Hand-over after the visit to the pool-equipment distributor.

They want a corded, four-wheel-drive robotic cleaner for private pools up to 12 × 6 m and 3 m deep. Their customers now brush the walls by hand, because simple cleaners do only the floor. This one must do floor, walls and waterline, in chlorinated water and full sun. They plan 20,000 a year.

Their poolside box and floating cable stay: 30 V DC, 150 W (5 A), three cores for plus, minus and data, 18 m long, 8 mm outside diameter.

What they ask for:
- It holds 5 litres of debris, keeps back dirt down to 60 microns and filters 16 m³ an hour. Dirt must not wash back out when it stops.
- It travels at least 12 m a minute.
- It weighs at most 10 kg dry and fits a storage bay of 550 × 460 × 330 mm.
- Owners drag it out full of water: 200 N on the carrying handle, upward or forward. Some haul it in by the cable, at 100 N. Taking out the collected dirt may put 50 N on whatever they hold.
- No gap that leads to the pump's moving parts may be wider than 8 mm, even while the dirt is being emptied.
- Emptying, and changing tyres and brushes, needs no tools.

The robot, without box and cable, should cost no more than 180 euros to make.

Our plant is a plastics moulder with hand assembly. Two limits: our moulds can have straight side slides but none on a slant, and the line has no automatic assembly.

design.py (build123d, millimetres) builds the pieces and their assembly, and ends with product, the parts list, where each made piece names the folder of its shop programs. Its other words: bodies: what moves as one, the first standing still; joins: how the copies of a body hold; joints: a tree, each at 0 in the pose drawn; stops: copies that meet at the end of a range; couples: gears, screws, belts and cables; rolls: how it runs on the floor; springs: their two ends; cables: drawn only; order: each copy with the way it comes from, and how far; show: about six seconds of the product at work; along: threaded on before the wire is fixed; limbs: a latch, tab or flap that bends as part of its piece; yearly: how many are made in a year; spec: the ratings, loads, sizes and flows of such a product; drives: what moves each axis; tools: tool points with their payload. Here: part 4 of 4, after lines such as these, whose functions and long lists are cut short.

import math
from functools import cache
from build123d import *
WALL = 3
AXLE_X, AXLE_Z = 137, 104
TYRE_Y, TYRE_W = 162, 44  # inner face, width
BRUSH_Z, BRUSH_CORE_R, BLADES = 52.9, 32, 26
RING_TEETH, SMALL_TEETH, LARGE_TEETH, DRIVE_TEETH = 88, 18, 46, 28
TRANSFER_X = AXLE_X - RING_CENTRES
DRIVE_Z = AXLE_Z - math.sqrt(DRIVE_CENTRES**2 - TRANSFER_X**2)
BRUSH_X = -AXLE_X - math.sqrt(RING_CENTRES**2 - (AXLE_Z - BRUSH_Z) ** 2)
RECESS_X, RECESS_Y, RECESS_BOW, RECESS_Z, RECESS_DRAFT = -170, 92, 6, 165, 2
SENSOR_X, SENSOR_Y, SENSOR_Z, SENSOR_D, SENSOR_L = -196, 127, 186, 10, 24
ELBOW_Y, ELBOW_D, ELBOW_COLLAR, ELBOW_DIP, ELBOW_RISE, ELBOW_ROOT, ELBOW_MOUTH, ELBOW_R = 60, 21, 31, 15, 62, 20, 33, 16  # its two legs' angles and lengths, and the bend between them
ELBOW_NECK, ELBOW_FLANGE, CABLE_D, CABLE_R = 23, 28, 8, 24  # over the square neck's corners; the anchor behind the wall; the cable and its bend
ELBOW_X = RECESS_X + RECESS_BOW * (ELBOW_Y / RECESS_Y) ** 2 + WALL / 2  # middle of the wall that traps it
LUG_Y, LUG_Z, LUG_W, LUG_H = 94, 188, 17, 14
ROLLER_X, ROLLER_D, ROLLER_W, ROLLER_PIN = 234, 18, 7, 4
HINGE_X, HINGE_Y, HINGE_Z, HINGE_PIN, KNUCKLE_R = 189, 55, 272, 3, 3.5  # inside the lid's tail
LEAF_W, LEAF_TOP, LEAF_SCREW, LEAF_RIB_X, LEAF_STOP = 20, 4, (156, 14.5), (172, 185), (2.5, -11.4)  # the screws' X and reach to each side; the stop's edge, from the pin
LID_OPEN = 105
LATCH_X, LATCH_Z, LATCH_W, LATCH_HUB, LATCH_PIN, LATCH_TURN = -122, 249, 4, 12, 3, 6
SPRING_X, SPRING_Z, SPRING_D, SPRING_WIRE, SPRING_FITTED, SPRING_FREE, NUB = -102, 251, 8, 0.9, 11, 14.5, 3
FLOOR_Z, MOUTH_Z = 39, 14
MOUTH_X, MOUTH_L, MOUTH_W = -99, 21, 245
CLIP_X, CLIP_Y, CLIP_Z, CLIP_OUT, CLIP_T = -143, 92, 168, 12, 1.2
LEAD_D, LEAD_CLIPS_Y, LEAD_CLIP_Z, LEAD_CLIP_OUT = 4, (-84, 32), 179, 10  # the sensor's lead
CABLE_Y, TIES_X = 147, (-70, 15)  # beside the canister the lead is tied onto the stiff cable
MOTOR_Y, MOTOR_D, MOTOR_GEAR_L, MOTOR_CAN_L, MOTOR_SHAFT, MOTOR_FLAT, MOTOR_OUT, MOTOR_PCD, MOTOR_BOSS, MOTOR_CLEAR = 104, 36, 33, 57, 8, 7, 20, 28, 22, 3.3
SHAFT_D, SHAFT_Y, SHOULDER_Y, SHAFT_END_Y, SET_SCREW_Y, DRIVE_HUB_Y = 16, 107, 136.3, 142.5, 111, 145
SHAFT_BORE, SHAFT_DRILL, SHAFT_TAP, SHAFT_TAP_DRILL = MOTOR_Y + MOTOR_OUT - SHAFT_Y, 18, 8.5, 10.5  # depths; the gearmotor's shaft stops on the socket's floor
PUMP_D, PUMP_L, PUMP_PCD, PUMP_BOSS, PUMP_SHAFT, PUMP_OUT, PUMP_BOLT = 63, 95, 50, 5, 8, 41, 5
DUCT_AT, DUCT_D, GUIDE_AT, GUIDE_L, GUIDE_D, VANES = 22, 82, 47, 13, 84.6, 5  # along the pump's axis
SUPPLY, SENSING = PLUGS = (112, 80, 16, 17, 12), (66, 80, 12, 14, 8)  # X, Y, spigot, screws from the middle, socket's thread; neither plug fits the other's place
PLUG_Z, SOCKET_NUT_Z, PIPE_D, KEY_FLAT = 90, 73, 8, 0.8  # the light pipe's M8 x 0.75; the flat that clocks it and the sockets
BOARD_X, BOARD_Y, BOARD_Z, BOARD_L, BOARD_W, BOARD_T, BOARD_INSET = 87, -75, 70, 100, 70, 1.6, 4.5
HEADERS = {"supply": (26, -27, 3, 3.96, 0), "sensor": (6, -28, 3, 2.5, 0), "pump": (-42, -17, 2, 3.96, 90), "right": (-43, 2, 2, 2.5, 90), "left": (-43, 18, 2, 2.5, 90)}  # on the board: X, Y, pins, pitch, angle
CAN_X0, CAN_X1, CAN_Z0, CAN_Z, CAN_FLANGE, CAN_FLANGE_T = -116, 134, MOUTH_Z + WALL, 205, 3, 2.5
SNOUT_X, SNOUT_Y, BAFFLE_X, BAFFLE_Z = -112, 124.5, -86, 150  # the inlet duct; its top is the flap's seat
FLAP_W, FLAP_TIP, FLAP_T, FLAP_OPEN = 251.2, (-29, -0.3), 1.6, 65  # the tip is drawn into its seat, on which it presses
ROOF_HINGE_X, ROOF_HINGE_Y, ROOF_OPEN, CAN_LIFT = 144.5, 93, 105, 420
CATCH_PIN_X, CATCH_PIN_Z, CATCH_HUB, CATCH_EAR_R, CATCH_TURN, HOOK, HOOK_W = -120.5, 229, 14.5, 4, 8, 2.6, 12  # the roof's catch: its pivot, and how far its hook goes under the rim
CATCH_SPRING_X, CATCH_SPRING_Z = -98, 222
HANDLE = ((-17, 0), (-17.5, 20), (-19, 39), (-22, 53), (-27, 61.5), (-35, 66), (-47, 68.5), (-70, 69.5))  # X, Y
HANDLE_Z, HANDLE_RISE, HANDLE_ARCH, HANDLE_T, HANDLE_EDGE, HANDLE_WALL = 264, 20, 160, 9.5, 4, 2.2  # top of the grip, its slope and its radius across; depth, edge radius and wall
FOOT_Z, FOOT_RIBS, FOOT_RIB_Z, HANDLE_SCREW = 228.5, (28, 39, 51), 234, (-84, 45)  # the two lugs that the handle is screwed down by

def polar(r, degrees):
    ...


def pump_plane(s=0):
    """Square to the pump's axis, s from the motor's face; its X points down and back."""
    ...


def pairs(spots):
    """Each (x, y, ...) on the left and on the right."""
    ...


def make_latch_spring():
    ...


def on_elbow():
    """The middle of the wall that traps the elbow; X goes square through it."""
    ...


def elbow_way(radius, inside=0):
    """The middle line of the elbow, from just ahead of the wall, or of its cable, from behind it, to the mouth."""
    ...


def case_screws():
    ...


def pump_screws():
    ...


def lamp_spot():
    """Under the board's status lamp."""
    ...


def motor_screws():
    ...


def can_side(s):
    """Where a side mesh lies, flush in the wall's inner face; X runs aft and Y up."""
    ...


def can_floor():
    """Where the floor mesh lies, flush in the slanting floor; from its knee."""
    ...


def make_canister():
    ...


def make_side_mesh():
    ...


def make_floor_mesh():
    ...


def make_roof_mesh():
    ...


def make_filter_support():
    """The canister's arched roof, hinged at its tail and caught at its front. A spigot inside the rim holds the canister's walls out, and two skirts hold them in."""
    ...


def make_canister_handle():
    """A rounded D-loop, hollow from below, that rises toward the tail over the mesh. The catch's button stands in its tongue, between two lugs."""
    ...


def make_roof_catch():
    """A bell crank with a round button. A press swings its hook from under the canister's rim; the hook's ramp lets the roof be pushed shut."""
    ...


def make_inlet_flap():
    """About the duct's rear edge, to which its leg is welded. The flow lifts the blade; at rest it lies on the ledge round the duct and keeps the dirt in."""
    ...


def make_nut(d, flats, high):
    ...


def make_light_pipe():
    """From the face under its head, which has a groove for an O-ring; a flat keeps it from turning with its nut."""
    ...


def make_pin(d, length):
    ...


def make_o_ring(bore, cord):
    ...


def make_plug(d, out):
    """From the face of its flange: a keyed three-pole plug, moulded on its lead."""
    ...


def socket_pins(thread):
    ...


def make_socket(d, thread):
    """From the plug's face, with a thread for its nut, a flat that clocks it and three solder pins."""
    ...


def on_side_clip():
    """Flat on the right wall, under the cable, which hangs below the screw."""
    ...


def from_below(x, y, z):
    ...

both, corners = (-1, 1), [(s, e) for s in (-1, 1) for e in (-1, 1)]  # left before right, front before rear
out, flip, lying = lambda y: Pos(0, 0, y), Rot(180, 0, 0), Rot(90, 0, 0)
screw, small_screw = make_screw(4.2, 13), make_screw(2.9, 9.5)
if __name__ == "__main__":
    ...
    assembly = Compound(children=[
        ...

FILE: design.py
        Pos(*SUPPLY[:2], PLUG_Z) * make_socket(*SUPPLY[2::2]),  # Block socket-1
        from_below(*SUPPLY[:2], SOCKET_NUT_Z) * make_nut(SUPPLY[4], 18, 6),  # Socket nut-1
        Pos(*SENSING[:2], PLUG_Z) * make_socket(*SENSING[2::2]),  # Small socket-1
        from_below(*SENSING[:2], SOCKET_NUT_Z) * make_nut(SENSING[4], 13, 4),  # Small nut-1
        Pos(*lamp_spot(), FLOOR_Z - WALL) * make_light_pipe(),  # Light pipe-1
        Pos(*lamp_spot(), FLOOR_Z - WALL - 0.575) * make_o_ring(9, 1.5),  # Pipe ring-1
        Pos(*lamp_spot(), FLOOR_Z) * Rot(0, 0, 30) * make_nut(PIPE_D, 13, 4),  # Pipe nut-1
        Pos(*SUPPLY[:2], PLUG_Z) * make_plug(*SUPPLY[2:4]),  # Plug-1
        Pos(*SUPPLY[:2], PLUG_Z + 0.75) * make_o_ring(SUPPLY[2] + 1, 2),  # Plug ring-1
        Pos(*SENSING[:2], PLUG_Z) * make_plug(*SENSING[2:4]),  # Small plug-1
        Pos(*SENSING[:2], PLUG_Z + 0.75) * make_o_ring(SENSING[2] + 1, 2),  # Small ring-1
        *[Pos(x, y + s * reach, PLUG_Z + 4) * screw for x, y, _, reach, _ in PLUGS for s in both],  # Plug screw
        Pos() * make_canister(),  # Canister-1
        *[can_side(s).location * make_side_mesh() for s in both],  # Side mesh
        can_floor().location * make_floor_mesh(),  # Floor mesh-1
        Pos(BAFFLE_X, 0, BAFFLE_Z) * make_inlet_flap(),  # Inlet flap-1
        Pos() * make_filter_support(),  # Filter support-1
        Pos() * make_roof_mesh(),  # Roof mesh-1
        Pos() * make_canister_handle(),  # Canister handle-1
        *[Pos(x, y, FOOT_Z) * screw for x, y in pairs([HANDLE_SCREW])],  # Handle screw
        Pos() * make_roof_catch(),  # Roof catch-1
        Pos(CATCH_SPRING_X, 0, CATCH_SPRING_Z) * make_latch_spring(),  # Latch spring-2
        *[Pos(ROOF_HINGE_X, s * ROOF_HINGE_Y, CAN_Z) * lying * out(-LEAF_W / 2) * make_pin(HINGE_PIN, LEAF_W) for s in both],  # Hinge pin
        Pos(CATCH_PIN_X, LEAF_W / 2, CATCH_PIN_Z) * lying * make_pin(HINGE_PIN, LEAF_W),  # Hinge pin-5
    ])


# ---------------------------------------------------------------- Product


def copies(name, *numbers):
    return [f"{name}-{k}" for k in numbers or (1,)]


def every(name, count):
    return copies(name, *range(1, count + 1))


def each(k, *names):
    return [f"{name}-{k}" for name in names]


def made(material, finish, *names, **more):
    return {name: {"folder": name.lower().replace(" ", "_"), "material": material, "finish": finish, **more} for name in names}


def bought(what, *names, **more):
    return {name: {"bought": what, **more} for name in names}


def stainless(standard, *names):
    return bought(standard, *names, material="stainless steel 316")


def tapped(d, pitch, spots, deep):
    return [{"male": False, "d": d, "pitch": pitch, "from": [x, y, 0], "to": [x, y, -deep]} for x, y in spots]


def threaded(d, pitch, z0, z1):
    return {"male": True, "d": d, "pitch": pitch, "from": [0, 0, z0], "to": [0, 0, z1]}


def put(names, way=None, travel=0, **how):
    return {"put": names, **({"from": list(way), "travel": travel} if way else {}), **how}


def aside(name, *steps):
    return {"group": name, "steps": list(steps)}


def axle(name, x, z, s):
    return {"name": name, "type": "hinge", "on": "frame", "moves": name, "at": [x, s * TYRE_Y, z], "axis": [0, -1, 0]}


def lead(d, finish, *points):
    """A cable in the frame, through (place, direction) pairs."""
    return {"d": d, "finish": finish, "through": [["frame", [round(v, 1) for v in spot], [round(v, 3) for v in Vector(way).normalized()]] for spot, way in points]}


def wire(colour, *points):
    return lead(1.8, f"{colour} plastic", *points)


def header_pins(name):
    """Where the wires enter the plug on one of the board's headers."""
    x, y, pins, pitch, angle = HEADERS[name]
    return [(BOARD_X + x + dx, BOARD_Y - y - dy, BOARD_Z - BOARD_T - 8) for dx, dy in (polar(pitch * (k - (pins - 1) / 2), angle) for k in range(pins))]


WHITE, GREY, DARK, BLACK, NATURAL = "white plastic", "#8b8c8e plastic", "#55575a plastic", "black plastic", "#e9e7df plastic"
UP, DOWN, AFT, AHEAD = (0, 0, 1), (0, 0, -1), (1, 0, 0), (-1, 0, 0)
JET, BACK = tuple(pump_plane().z_dir), tuple(-pump_plane().z_dir)
SIDES = ((1, -1, "left"), (2, 1, "right"))  # copy, sign of Y, name
CORNERS = [(2 * k - 2 + n, s, e, f"{hand} {end}") for k, s, hand in SIDES for n, e, end in ((1, -1, "front"), (2, 1, "rear"))]
WHEEL_RATIO = RING_TEETH / SMALL_TEETH * LARGE_TEETH / DRIVE_TEETH
MOTOR_RPM, MOTOR_TORQUE, MOTOR_PEAK, MESHING = 200, 0.9, 1.35, 0.85  # at the gearmotor's shaft, the peak set by the bridge's current limit; efficiency of the two wet stages
PUMP_RPM, PUMP_TORQUE, PUMP_PEAK = 2800, 0.27, 0.4
GEARMOTOR = "planetary gear motor 36 x 90, 30 V, 25 W, 200 rpm, 0.9 N m"
PUMP_MOTOR = "DC motor 63 x 95, 30 V, 80 W, 2800 rpm, two ball bearings, thermal cut-out"

PIECES = {
    **made("PP-GF30", WHITE, "Chassis"),
    **made("PBT-GF30", GREY, "Separator"),
    **made("PBT-GF30", WHITE, "Hinge leaf", "Hinge tongue", "Latch", "Latch keeper"),
    **made("ASA", WHITE, "Shell", "Lid", "Left insert", "Right insert", "Corner cap"),
    **made("ASA", GREY, "Rear panel", "Grip", "Wheel"),
    **made("PC", "clear", "Window"),
    **made("ABS", "chrome", "Button rim", "Sensor bezel"),
    **made("ABS", "#5b7fd6 plastic", "Lid button"),
    **made("TPU", "black rubber", "Tyre", "Cable elbow"),
    **made("TPE", "#505154 rubber", "Brush mat", "Inlet flap", "Inlet lip"),
    **made("acetal (POM)", NATURAL, "Wheel bush", "Wheel cap", "Shaft bush", "Small gear", "Large gear", "Drive gear"),
    **made("HDPE", NATURAL, "Gear bush"),
    **made("acetal (POM)", DARK, "Roller end", "Tail roller"),
    **made("PP", DARK, "Brush roller", "Outlet screen"),
    **made("PP", GREY, "Canister"),
    **made("PBT-GF30", BLACK, "Block case", "Block cover", "Seal carrier", "Guard ring"),
    **made("PP-GF30", BLACK, "Propeller"),
    **made("ABS", DARK, "Pump duct", "Flow guide"),
    **made("ABS", DARK, "Filter support"),
    **made("ABS", "#6f7174 plastic", "Canister handle"),
    **made("PBT-GF30", GREY, "Roof catch"),
    **made("fabric", "white fabric", "Side mesh", "Floor mesh", "Roof mesh"),  # polyester of 60 microns: 1,190 cm2, of which the frames leave 980 open
    **made("rubber EPDM", "black rubber", "Case seal"),
    **made("foam", "grey foam", "Float"),  # closed-cell
    **made("galvanised steel DX51D", "zinc steel", "Motor bracket"),
    **made("stainless steel 316", "stainless steel", "Output shaft", threads=[
        {"male": False, "d": 4, "pitch": 0.7, "from": [0, 0, SHAFT_END_Y - SHAFT_Y], "to": [0, 0, SHAFT_END_Y - SHAFT_Y - SHAFT_TAP]},
        {"male": False, "d": 4, "pitch": 0.7, "from": [SHAFT_D / 2, 0, SET_SCREW_Y - SHAFT_Y], "to": [MOTOR_SHAFT / 2, 0, SET_SCREW_Y - SHAFT_Y]}]),
    **made("stainless steel 304", "stainless steel", "Latch spring"),
    **made("FR4", "green", "Control board"),
    **stainless("TAPPING 4.2x13", "Clip screw", "Grip screw", "Shell screw", "Leaf screw", "Wheel screw", "Gear screw", "Separator screw", "Case screw", "Block screw", "Duct screw", "Screen screw", "Plug screw",
                "Bracket screw", "Handle screw"),
    **stainless("TAPPING 2.9x9.5", "Keeper screw", "Button screw", "Board screw"),
    **stainless("ISO7045 M3x6", "Motor screw"),  # all machine screws carry a locking patch
    **stainless("ISO7045 M4x10", "Drive screw"),
    **bought("hex flange bolt M5 x 16, A4-70, DIN 6921", "Pump screw", material="stainless steel 316", finish="stainless steel", grams=4.9, threads=[threaded(PUMP_BOLT, 0.8, -1.6, -16)]),
    **stainless("ISO4026 M4x5", "Set screw"),
    **stainless("ISO7089 M4", "Drive washer"),
    **stainless("ISO4035 M12x1", "Socket nut"),
    **stainless("ISO4035 M8x0.75", "Pipe nut", "Small nut"),
    **stainless("centre-grooved pin 4 x 16, ISO 8742", "Roller pin"),
    **stainless("ISO2338 3x20", "Latch pin"),
    **stainless("centre-grooved pin 3 x 20, ISO 8742", "Hinge pin"),
    **bought("ORING 5x1.5", "Bolt ring", material="rubber EPDM"),
    **bought("ORING 7.5x1.5", "Sensor ring", material="rubber EPDM"),
    **bought("ORING 13x2", "Small ring", material="rubber EPDM"),
    **bought("ORING 61x2", "Carrier ring", material="rubber EPDM"),
    **bought("ORING 17x2", "Plug ring", material="rubber EPDM"),
    **bought("ORING 9x1.5", "Pipe ring", material="rubber EPDM"),
    **bought("sealed panel light pipe, M8 x 0.75, IP68", "Light pipe", material="PC", finish="clear", grams=1.6, threads=[threaded(PIPE_D, 0.75, 0, 9)]),
    **bought("rotary shaft seal 16 x 30 x 7, type A, FKM, stainless spring", "Drive seal", material="rubber FKM", finish="black rubber", grams=8.6),
    **bought("rotary shaft seal 8 x 22 x 7, type A, FKM, stainless spring", "Pump seal", material="rubber FKM", finish="black rubber", grams=5.2),
    **bought(GEARMOTOR, "Gearmotor", material="steel", finish="zinc steel", grams=367, threads=tapped(3, 0.5, motor_screws(), 7)),
    **bought(GEARMOTOR, "Gearmotor shaft", material="steel", finish="steel", grams=11),
    **bought(PUMP_MOTOR, "Pump motor", material="steel", finish="zinc steel", grams=1280, threads=tapped(PUMP_BOLT, 0.8, pump_screws(), 11)),
    **bought(PUMP_MOTOR, "Pump shaft", material="stainless steel 316", finish="stainless steel", grams=24),
    **bought("sealed three-pole plug, IP68, 30 V 8 A, moulded on its lead", "Plug", material="PA6", finish=BLACK, grams=14),
    **bought("sealed three-pole socket, IP68, 30 V 8 A", "Block socket", material="PA6", finish=BLACK, grams=5, threads=[threaded(SUPPLY[4], 1, -11, -24.5)]),
    **bought("small sealed three-pole plug, IP68, 1 A, moulded on the sensor's lead", "Small plug", material="PA6", finish=BLACK, grams=8),
    **bought("small sealed three-pole socket, IP68, 1 A", "Small socket", material="PA6", finish=BLACK, grams=2.5, threads=[threaded(SENSING[4], 0.75, -11, -24.5)]),
    **bought("potted pressure sensor 0 to 1 bar, 3.3 V, IP68, with lead", "Pressure sensor", material="PA6", finish=BLACK, grams=12),
    **bought("nylon P-clip 8 mm, 10 wide, M4, black", "Cable clip", material="PA6", finish=BLACK, grams=1),
    **bought("nylon P-clip 4 mm, 10 wide, M4, black", "Lead clip", material="PA6", finish=BLACK, grams=0.55),
    **bought("black UV-stabilised cable tie, 4.8 wide, on a bundle of 12", "Cable tie", material="PA6", finish=BLACK, grams=0.6),
}

BODIES = {
    "frame": ["Chassis-1"],
    "lid": [*each(1, "Lid", "Window", "Rear panel", "Button rim", "Float", "Latch keeper", "Latch pin"), *every("Keeper screw", 2), *every("Hinge leaf", 2), *every("Leaf screw", 4)],
    "latch": [*each(1, "Latch", "Lid button"), *every("Button screw", 2)],
    "canister": [*each(1, "Canister", "Floor mesh", "Inlet flap"), *every("Side mesh", 2), *copies("Hinge pin", 3, 4)],
    "roof": [*each(1, "Filter support", "Roof mesh", "Canister handle"), *every("Handle screw", 2)],
    "catch": ["Roof catch-1", "Hinge pin-5"],
    "propeller": each(1, "Pump shaft", "Propeller"),
    **{f"{name} wheel": each(k, "Wheel", "Tyre", "Wheel cap", "Wheel screw") for k, _, _, name in CORNERS},
    **{f"{name} transfer": each(k, "Small gear", "Gear screw", "Large gear") for k, _, _, name in CORNERS},
    **{f"{hand} brush": each(k + 4, "Small gear", "Gear screw") + each(k, "Brush roller", "Roller end", "Brush mat") for k, _, hand in SIDES},
    **{f"{hand} motor": each(k, "Gearmotor shaft", "Output shaft", "Set screw", "Drive gear", "Drive washer", "Drive screw") for k, _, hand in SIDES},
    **{f"{hand} tail roller": each(k, "Tail roller", "Roller pin") for k, _, hand in SIDES},
}

JOINS = [
    *([name, "Shell-1", "weld"] for name in each(1, "Left insert", "Right insert", "Corner cap")),  # ultrasonic
    ["Rear panel-1", "Lid-1", "weld"],
    ["Sensor bezel-1", "Shell-1", "glue"],
    ["Window-1", "Lid-1", "glue"],
    ["Button rim-1", "Lid-1", "glue"],
    *(["Sensor ring-1", name, "press"] for name in each(1, "Pressure sensor", "Sensor bezel")),  # squeezed between them; the sensor pulls out before the shell is lifted
    ["Float-1", "Lid-1", "glue"],
    *([*each(k, *pair), "press"] for pair in (("Hinge pin", "Hinge tongue"), ("Roller pin", "Tail roller")) for k in (1, 2)),  # by the grooves in the pins' middle third
    *([name, "Shell-1", "snap"] for name in every("Hinge tongue", 2)),
    *([name, "Chassis-1", "snap"] for name in every("Wheel bush", 4)),
    *([name, "Chassis-1", "press"] for name in every("Gear bush", 6)),
    *([*each(k, "Tyre", "Wheel"), "press"] for k in range(1, 5)),
    *([*each(k, name, "Brush roller"), how] for name, how in (("Brush mat", "snap"), ("Roller end", "press")) for k in (1, 2)),
    *([name, "Block case-1", "press"] for name in every("Drive seal", 4)),
    *([name, "Seal carrier-1", "press"] for name in every("Pump seal", 2)),
    ["Guard ring-1", "Seal carrier-1", "weld"],
    ["Inlet lip-1", "Chassis-1", "snap"],
    ["Cable elbow-1", "Shell-1", "clamp"],  # squeezed between shell and chassis
    ["Propeller-1", "Pump shaft-1", "press"],
    ["Flow guide-1", "Pump duct-1", "snap"],
    *(["Canister-1", name, "overmould"] for name in (*every("Side mesh", 2), "Floor mesh-1")),
    ["Filter support-1", "Roof mesh-1", "overmould"],
    ["Inlet flap-1", "Canister-1", "weld"],
    *([name, "Canister-1", "press"] for name in copies("Hinge pin", 3, 4)),
    ["Hinge pin-5", "Roof catch-1", "press"],
]

JOINTS = [
    *(axle(f"{name} wheel", e * AXLE_X, AXLE_Z, s) for _, s, e, name in CORNERS),
    *(axle(f"{name} transfer", e * TRANSFER_X, AXLE_Z, s) for _, s, e, name in CORNERS),
    *(axle(f"{hand} {what}", x, z, s) for _, s, hand in SIDES for what, x, z in (("brush", BRUSH_X, BRUSH_Z), ("motor", 0, DRIVE_Z), ("tail roller", ROLLER_X, LUG_Z))),
    {"name": "propeller", "type": "hinge", "on": "frame", "moves": "propeller", "at": list(pump_plane().origin), "axis": list(BACK)},
    {"name": "lid", "type": "hinge", "on": "frame", "moves": "lid", "at": [HINGE_X, 0, HINGE_Z], "axis": [0, 1, 0], "range": [0, LID_OPEN], "after": {"latch": LATCH_TURN}},
    {"name": "latch", "type": "hinge", "on": "lid", "moves": "latch", "at": [LATCH_X, 0, LATCH_Z], "axis": [0, -1, 0], "range": [0, LATCH_TURN]},
    {"name": "canister", "type": "slide", "on": "frame", "moves": "canister", "at": [0, 0, CAN_Z], "axis": list(UP), "range": [0, CAN_LIFT], "comes_out": True, "holds_by": "hand", "after": {"latch": LATCH_TURN, "lid": LID_OPEN}},
    {"name": "roof", "type": "hinge", "on": "canister", "moves": "roof", "at": [ROOF_HINGE_X, 0, CAN_Z], "axis": [0, 1, 0], "range": [0, ROOF_OPEN],
     "after": {"latch": LATCH_TURN, "lid": LID_OPEN, "canister": CAN_LIFT, "catch": CATCH_TURN}},
    {"name": "catch", "type": "hinge", "on": "roof", "moves": "catch", "at": [CATCH_PIN_X, 0, CATCH_PIN_Z], "axis": [0, 1, 0], "range": [0, CATCH_TURN],
     "after": {"latch": LATCH_TURN, "lid": LID_OPEN}},
]

COUPLES = [couple for k, _, hand in SIDES for couple in (
    {"follows": f"{hand} front transfer", "drive": f"{hand} front wheel", "ratio": RING_TEETH / SMALL_TEETH, "between": each(2 * k - 1, "Small gear", "Wheel")},
    {"follows": f"{hand} motor", "drive": f"{hand} front transfer", "ratio": -LARGE_TEETH / DRIVE_TEETH, "between": [f"Drive gear-{k}", f"Large gear-{2 * k - 1}"]},
    {"follows": f"{hand} rear transfer", "drive": f"{hand} motor", "ratio": -DRIVE_TEETH / LARGE_TEETH, "between": [f"Large gear-{2 * k}", f"Drive gear-{k}"]},
    {"follows": f"{hand} rear wheel", "drive": f"{hand} rear transfer", "ratio": SMALL_TEETH / RING_TEETH, "between": each(2 * k, "Wheel", "Small gear")},
    {"follows": f"{hand} brush", "drive": f"{hand} front wheel", "ratio": RING_TEETH / SMALL_TEETH, "between": [f"Small gear-{k + 4}", f"Wheel-{2 * k - 1}"]})]


def wheel_steps(k, s):
    """Tyre, bush, cap and screw go on at the bench; then the wheel snaps into the chassis from outside."""
    out, inward = (0, s, 0), (0, -s, 0)
    return [aside(f"wheel {k}", put(each(k, "Wheel")), put(each(k, "Tyre"), out, 50), put(each(k, "Wheel bush"), inward, 45), put(each(k, "Wheel cap"), inward, 50), put(each(k, "Wheel screw"), inward, 60)),
            put([f"@wheel {k}"], out, 70)]


BLOCK_STEPS = [
    put(["Block case-1"]),
    put(each(1, "Block socket", "Small socket"), UP, 90),
    put(each(1, "Socket nut", "Small nut"), DOWN, 45),
    put(each(1, "Pump motor", "Pump shaft"), path=[[48 * v for v in BACK], [0, 0, -130]]),
    aside("carrier", put(["Seal carrier-1"]), put(["Guard ring-1"], JET, 20), put(["Pump seal-1"], BACK, 30), put(["Pump seal-2"], BACK, 30), put(["Carrier ring-1"], BACK, 20)),
    put(["@carrier"], JET, 60),
    put(every("Bolt ring", 4), JET, 50),
    put(every("Pump screw", 4), JET, 60),
    *(step for k, s, hand in SIDES for step in (
        aside(f"{hand} gearmotor", put(each(k, "Gearmotor", "Gearmotor shaft")), put(each(k, "Motor bracket"), (0, s, 0), 50), put(copies("Motor screw", *range(4 * k - 3, 4 * k + 1)), (0, s, 0), 30)),
        put([f"@{hand} gearmotor"], path=[[0, -11.5 * s, 0], [0, 0, -70]]),
        put(each(k, "Output shaft"), (0, s, 0), 45),
        put(each(k, "Set screw"), DOWN, 45),
        *(put(copies("Drive seal", 2 * k - 1 + n), (0, s, 0), 35) for n in (0, 1)),
        put(each(k, "Shaft bush"), (0, s, 0), 20),
        put(copies("Bracket screw", 2 * k - 1, 2 * k), DOWN, 70),  # only now, when the bush has centred the shaft
        put(each(k, "Drive gear"), (0, s, 0), 20),
        put(each(k, "Drive washer"), (0, s, 0), 15),
        put(each(k, "Drive screw"), (0, s, 0), 25))),
    put(["Control board-1"], DOWN, 45),
    put(every("Board screw", 4), DOWN, 50),
    put(["Case seal-1"], DOWN, 15),
    aside("cover", put(["Block cover-1"]), put(["Pipe ring-1"], DOWN, 10), put(["Light pipe-1"], DOWN, 40), put(["Pipe nut-1"], UP, 35)),
    put(["@cover"], DOWN, 40),
    put(every("Case screw", len(case_screws())), DOWN, 25),
]
LID_STEPS = [
    put(["Lid-1"]),
    put(each(1, "Window", "Rear panel", "Button rim"), UP, 70),
    put(["Float-1"], DOWN, 100),
    *(step for k, s, hand in SIDES for step in (
        aside(f"{hand} hinge", put(each(k, "Hinge tongue")), put(each(k, "Hinge leaf"), path=[[1.2, 0, 0], [0, 0, 40]]), put(each(k, "Hinge pin"), (0, s, 0), 35)),
        put([f"@{hand} hinge"], DOWN, 50))),
    put(every("Leaf screw", 4), DOWN, 60),
]
SHELL_STEPS = [
    put(["Shell-1"]),
    put(["Left insert-1"], (0, -1, 0), 40),
    put(["Right insert-1"], (0, 1, 0), 40),
    put(["Corner cap-1"], AHEAD, 60),
    put(["Grip-1"], UP, 90),
    put(every("Grip screw", 2), DOWN, 80),
    put(every("Tail roller", 2), AFT, 25),
    *(put(each(k, "Roller pin"), (0, s, 0), 100) for k, s, _ in SIDES),
    aside("lid", *LID_STEPS),
    put(["@lid"], UP, 110),
    aside("latch", put(["Latch-1"]), put(["Latch pin-1"], (0, 1, 0), 25)),
    put(["Latch spring-1"], DOWN, 190),
    put(["@latch"], DOWN, 180),
    put(["Latch keeper-1"], DOWN, 170),
    put(every("Keeper screw", 2), DOWN, 180),
    put(["Lid button-1"], UP, 70),
    put(every("Button screw", 2), DOWN, 170),
]
BRUSH_STEPS = [
    put(["Separator-1"]),
    *(step for k, s, hand in SIDES for step in (
        aside(f"{hand} roller", put(each(k, "Brush roller")), put(each(k, "Roller end"), (0, -s, 0), 25)),
        put([f"@{hand} roller"], (0, s, 0), 20))),
]
CANISTER_STEPS = [
    put(["Floor mesh-1", *every("Side mesh", 2)]),  # on the mould's core
    put(["Canister-1"], DOWN, 200),
    put(["Inlet flap-1"], UP, 80),
    aside("support", put(["Roof mesh-1"]), put(["Filter support-1"], UP, 60)),
    put(["@support"], UP, 30),
    *(put(each(k + 2, "Hinge pin"), (0, s, 0), 70) for k, s, _ in SIDES),
    put(["Latch spring-2"], UP, 30),
    put(["Roof catch-1"], UP, 60, turn={"at": [CATCH_PIN_X, 0, CATCH_PIN_Z], "axis": [0, 1, 0], "angle": CATCH_TURN}),
    put(["Hinge pin-5"], (0, 1, 0), 130),
    put(["Canister handle-1"], UP, 50),
    put(every("Handle screw", 2), UP, 60),
]
ORDER = [
    put(["Chassis-1"]),
    *(put(copies("Gear bush", 2 * k - 1, 2 * k), (0, s, 0), 45) for k, s, _ in SIDES),
    put(["Inlet lip-1"], DOWN, 20),
    put(["Pump duct-1"], UP, 160),
    put(every("Duct screw", 4), path=[[-90, 0, 0], [0, 0, 140]]),
    aside("block", *BLOCK_STEPS),
    put(["@block"], DOWN, 170),
    put(every("Block screw", 4), DOWN, 45),
    put(["Propeller-1"], JET, 110),
    put(["Flow guide-1"], JET, 90),
    put(["Outlet screen-1"], JET, 80),
    put(["Screen screw-1"], JET, 60),
    *(step for k, s, _, _ in CORNERS for step in (put(each(k, "Large gear"), path=[[0, -10 * s, 0], [0, 0, 190]]), put(each(k, "Small gear"), (0, s, 0), 60), put(each(k, "Gear screw"), (0, s, 0), 70))),
    put(["Cable elbow-1"], UP, 100),
    put(["Cable clip-1"], UP, 80),
    put(["Clip screw-1"], UP, 90),
    put(["Plug ring-1"], UP, 170),
    put(["Plug-1"], UP, 180),
    put(copies("Plug screw", 1, 2), UP, 180),
    put(["Cable clip-2"], UP, 90),
    put(["Clip screw-4"], (0, -1, 0), 40),
    aside("sensor", put(["Pressure sensor-1"]), put(["Sensor ring-1"], AHEAD, 10)),
    put(["@sensor"], UP, 80),  # it hangs on its lead in the chassis' notch, so that lead and plug pass through no hole
    put(every("Lead clip", 2), UP, 90),
    put(copies("Clip screw", 2, 3), UP, 100),
    put(every("Cable tie", 2), in_place="tied"),
    put(["Small ring-1"], UP, 180),
    put(["Small plug-1"], UP, 190),
    put(copies("Plug screw", 3, 4), UP, 190),
    aside("canister", *CANISTER_STEPS),
    put(["@canister"], UP, 260),
    aside("shell", *SHELL_STEPS),
    put(["@shell"], UP, 180),
    put(every("Shell screw", 4), DOWN, 260),
    put(["Sensor bezel-1"], AHEAD, 80),  # onto the sensor, which is held from under the nose
    aside("brushes", *BRUSH_STEPS),
    put(["@brushes"], DOWN, 140),
    put(every("Separator screw", 2), DOWN, 150),
    *(step for k, s, _ in SIDES for step in (put(each(k + 4, "Gear bush"), (0, s, 0), 45), put(each(k + 4, "Small gear"), (0, s, 0), 60), put(each(k + 4, "Gear screw"), (0, s, 0), 70))),
    *(step for k, s, _, _ in CORNERS for step in wheel_steps(k, s)),
    put(every("Brush mat", 2), in_place="wound"),
]

INTO_BLOCK = [(x, y, PLUG_Z + 20) for x, y, *_ in PLUGS]
CLIP = Vector(CLIP_X + CLIP_OUT, CLIP_Y, CLIP_Z + CABLE_D / 2 + CLIP_T)
SIDE_CLIP = Plane(on_side_clip()).offset(CABLE_D / 2 + CLIP_T)
LEAD_X, LEAD_Z, TIED_Z = CLIP_X + LEAD_CLIP_OUT, LEAD_CLIP_Z + LEAD_D / 2 + CLIP_T, CLIP.Z + (CABLE_D + LEAD_D) / 2
BEND = (on_elbow() * elbow_way(CABLE_R, 8)).edges()
RIGHT, LEFT = (0, 1, 0), (0, -1, 0)

CABLES = [
    # The floating cable runs on from the elbow's mouth, 18 m to the poolside box; it is drawn only from there
    lead(CABLE_D, "grey rubber", *((edge @ t, -(edge % t)) for edge, t in ((BEND[2], 1), (BEND[1], 1), (BEND[1], 0.5), (BEND[1], 0), (BEND[0], 0))),
         (CLIP, RIGHT), (CLIP + (0, 16, 0), RIGHT), *(((x, CABLE_Y, CLIP.Z), AFT) for x in (CLIP.X + 34, *TIES_X)),
         (SIDE_CLIP.origin, -SIDE_CLIP.y_dir), ((96, 124, 161), (0.6, -0.75, -0.3)), (INTO_BLOCK[0], DOWN)),
    lead(LEAD_D, "black rubber", ((SENSOR_X + SENSOR_L, -SENSOR_Y, SENSOR_Z), AFT), ((LEAD_X - 20, -SENSOR_Y, SENSOR_Z), AFT), ((LEAD_X, 20 - SENSOR_Y, LEAD_Z + 1), RIGHT), ((LEAD_X, LEAD_CLIPS_Y[0] - 6, LEAD_Z), RIGHT),
         ((LEAD_X, CLIP_Y + 16, LEAD_Z), RIGHT), ((CLIP.X + 34, CABLE_Y, TIED_Z + 1), AFT), *(((x, CABLE_Y, TIED_Z), AFT) for x in (*TIES_X, TIES_X[1] + 6)),
         ((50, CABLE_Y - 16, TIED_Z - 4), (1, -0.4, -0.8)), ((66, 102, 132), (0, -1, -0.4)), (INTO_BLOCK[1], DOWN)),
    *(wire(finish, ((x + dx, y + dy, PLUG_Z - 28), DOWN), ((pin[0], y - 18, 50), LEFT), ((pin[0], pin[1] + 10, 50), LEFT), (pin, UP))
      for (x, y, *_, thread), name in zip(PLUGS, ("supply", "sensor")) for (dx, dy), finish, pin in zip(socket_pins(thread), ("red", "black", "yellow"), header_pins(name))),
    *(wire(finish, ((12 * e, 9.5 * s, DRIVE_Z - 1), DOWN), ((12 * e + 10, 9.5 * s - 10, 49 - 1.2 * s), (1, -1, 0)), ((pin[0] - 10, pin[1] + 4, 49 - 1.2 * s), (1, -0.5, 0)), (pin, UP))
      for _, s, hand in SIDES for e, finish, pin in zip((1, -1), ("red", "black"), header_pins(hand))),
    *(wire(finish, (pump_plane().from_local_coords((0, 20 * s, -PUMP_L - 5)), BACK), ((29, 20 * s - 8, 53.5 + s), (0.2, -1, -0.4)), ((pin[0] - 3, pin[1] + 9, 51 + s), (0.5, -1, 0)), (pin, UP))
      for s, finish, pin in zip((-1, 1), ("red", "black"), header_pins("pump"))),
]

product = {
    "name": "Four-wheel-drive robotic pool cleaner",
    "yearly": 20000,
    "pieces": PIECES,
    "bodies": BODIES,
    "joins": JOINS,
    "joints": JOINTS,
    "stops": [
        {"joint": "lid", "at": 0, "between": ["Lid-1", "Shell-1"]},
        {"joint": "lid", "at": LID_OPEN, "between": each(1, "Hinge leaf", "Hinge tongue")},
        {"joint": "canister", "at": 0, "between": each(1, "Canister", "Chassis")},
        *({"joint": "roof", "at": at, "between": each(1, "Filter support", "Canister")} for at in (0, ROOF_OPEN)),
        *({"joint": "catch", "at": at, "between": each(1, "Roof catch", "Filter support")} for at in (0, CATCH_TURN)),
        {"joint": "latch", "at": 0, "between": each(1, "Latch", "Latch keeper")},
        {"joint": "latch", "at": LATCH_TURN, "between": each(1, "Latch", "Lid")},
    ],
    "couples": COUPLES,
    "springs": [
        {"copy": "Latch spring-1", "from": ["latch", [SPRING_X, 0, SPRING_Z]], "to": ["lid", [SPRING_X, 0, SPRING_Z + SPRING_FITTED]]},
        {"copy": "Latch spring-2", "from": ["roof", [CATCH_SPRING_X, 0, CATCH_SPRING_Z]], "to": ["catch", [CATCH_SPRING_X, 0, CATCH_SPRING_Z + SPRING_FITTED]]},
    ],
    "limbs": [
        {"name": "flap", "of": "Inlet flap-1", "box": [[FLAP_TIP[0] - 1, -FLAP_W / 2 - 1, -1], [-3.6, FLAP_W / 2 + 1, 3]], "at": [BAFFLE_X - 3.6, 0, BAFFLE_Z + 0.5], "axis": [0, 1, 0], "range": [0, FLAP_OPEN]},
    ],
    "rolls": {"along": list(AHEAD), "wheels": [[f"{name} wheel", f"Tyre-{k}"] for k, _, _, name in CORNERS], "driven_by": "left front wheel"},
    "drives": [
        *({"joint": f"{hand} front wheel", "by": each(k, "Gearmotor", "Gearmotor shaft"), "rated": round(MOTOR_TORQUE * WHEEL_RATIO * MESHING, 1), "peak": round(MOTOR_PEAK * WHEEL_RATIO * MESHING),
           "speed": round(6 * MOTOR_RPM / WHEEL_RATIO), "brake": False} for k, _, hand in SIDES),
        {"joint": "propeller", "by": each(1, "Pump motor", "Pump shaft"), "rated": PUMP_TORQUE, "peak": PUMP_PEAK, "speed": 6 * PUMP_RPM, "brake": False},
    ],
    "tools": [{"on": "Canister-1", "at": [0, 0, 165], "payload_kg": 5}],  # 5 litres of wet dirt in the canister
    # One rail: 30 V, 5 A from the poolside box, through the floating cable, the elbow, Plug-1 and fuse F1 (7 A, slow). The box's key cuts it, which stops every drive.
    # On it: the left and right gearmotors (DRV8870 bridges U4 and U3, 1 A rated, limited to 1.5 A, J5 and J4) and the pump motor (MOSFET Q1, soft start, J3), each with a shunt.
    # The pump motor takes 3.5 A at its rating, but the propeller asks less: 0.17 N m and 2.6 A, or 0.19 N m and 2.8 A behind a full filter. With both gearmotors at their rating that is 4.8 A.
    # Comparator U6 chops the pump when the whole robot passes 4.9 A (shunt R10, amplifier U9), so that the wheels have their peak, and when the pump motor passes 5.2 A (R7, U8).
    # Each trip holds Q1 off for a fixed time (R15, C15, U7). The controller reads the pump's mean current and stops a jammed pump; behind it stands the motor's thermal cut-out.
    # In reverse the controller halves the pump's speed through Q1, and on the floor it backs at most 0.6 m at a time.
    # 3.3 V, 0.5 A from U1: the controller U2, the gyroscope and accelerometer U5, U6 to U9, and the pressure sensor (Small plug-1, J2).
    # The third core carries data: the box pulls it up to 30 V, and either end pulls it down (Q2). Low is under 9 V and high over 22 V, far from the 1 V that the return core drops.
    "cables": CABLES,
    "order": ORDER,
    "show": [
        {"move": {"left front wheel": 220, "right front wheel": 220, "propeller": 2880}, "seconds": 2.5, "steady": True},
        {"move": {"latch": LATCH_TURN}, "seconds": 0.3},
        {"move": {"lid": LID_OPEN}, "seconds": 1},
        {"move": {"canister": 220}, "seconds": 1},
        {"move": {"canister": 0}, "seconds": 0.8},
        {"move": {"lid": 0}, "seconds": 0.8},
        {"move": {"latch": 0}, "seconds": 0.2},
    ],
    "spec": {"size": [484, 412, 295], "grams": 10000, "volts": 30, "watts": 150,
             "loads": [{"on": "Grip-1", "newtons": 200, "way": list(way), "at": [-224, 0, 165]} for way in (UP, AHEAD)]  # lifted full of water
             + [{"on": "Canister handle-1", "newtons": 50, "way": list(UP), "at": [HANDLE[0][0] - 11, 0, HANDLE_Z - 6]}]
             + [{"on": "Cable elbow-1", "newtons": 100, "way": list(AHEAD), "at": [ELBOW_X - 5, ELBOW_Y, RECESS_Z]}],  # hauled in by the cable
             "flows": [{"of": "water", "bar": 0.03, "in": [MOUTH_X, 0, MOUTH_Z + 1.5], "out": list(pump_plane(GUIDE_AT + GUIDE_L / 2).from_local_coords(polar(27, 180))), "open": {"flap": FLAP_OPEN}}]},
}
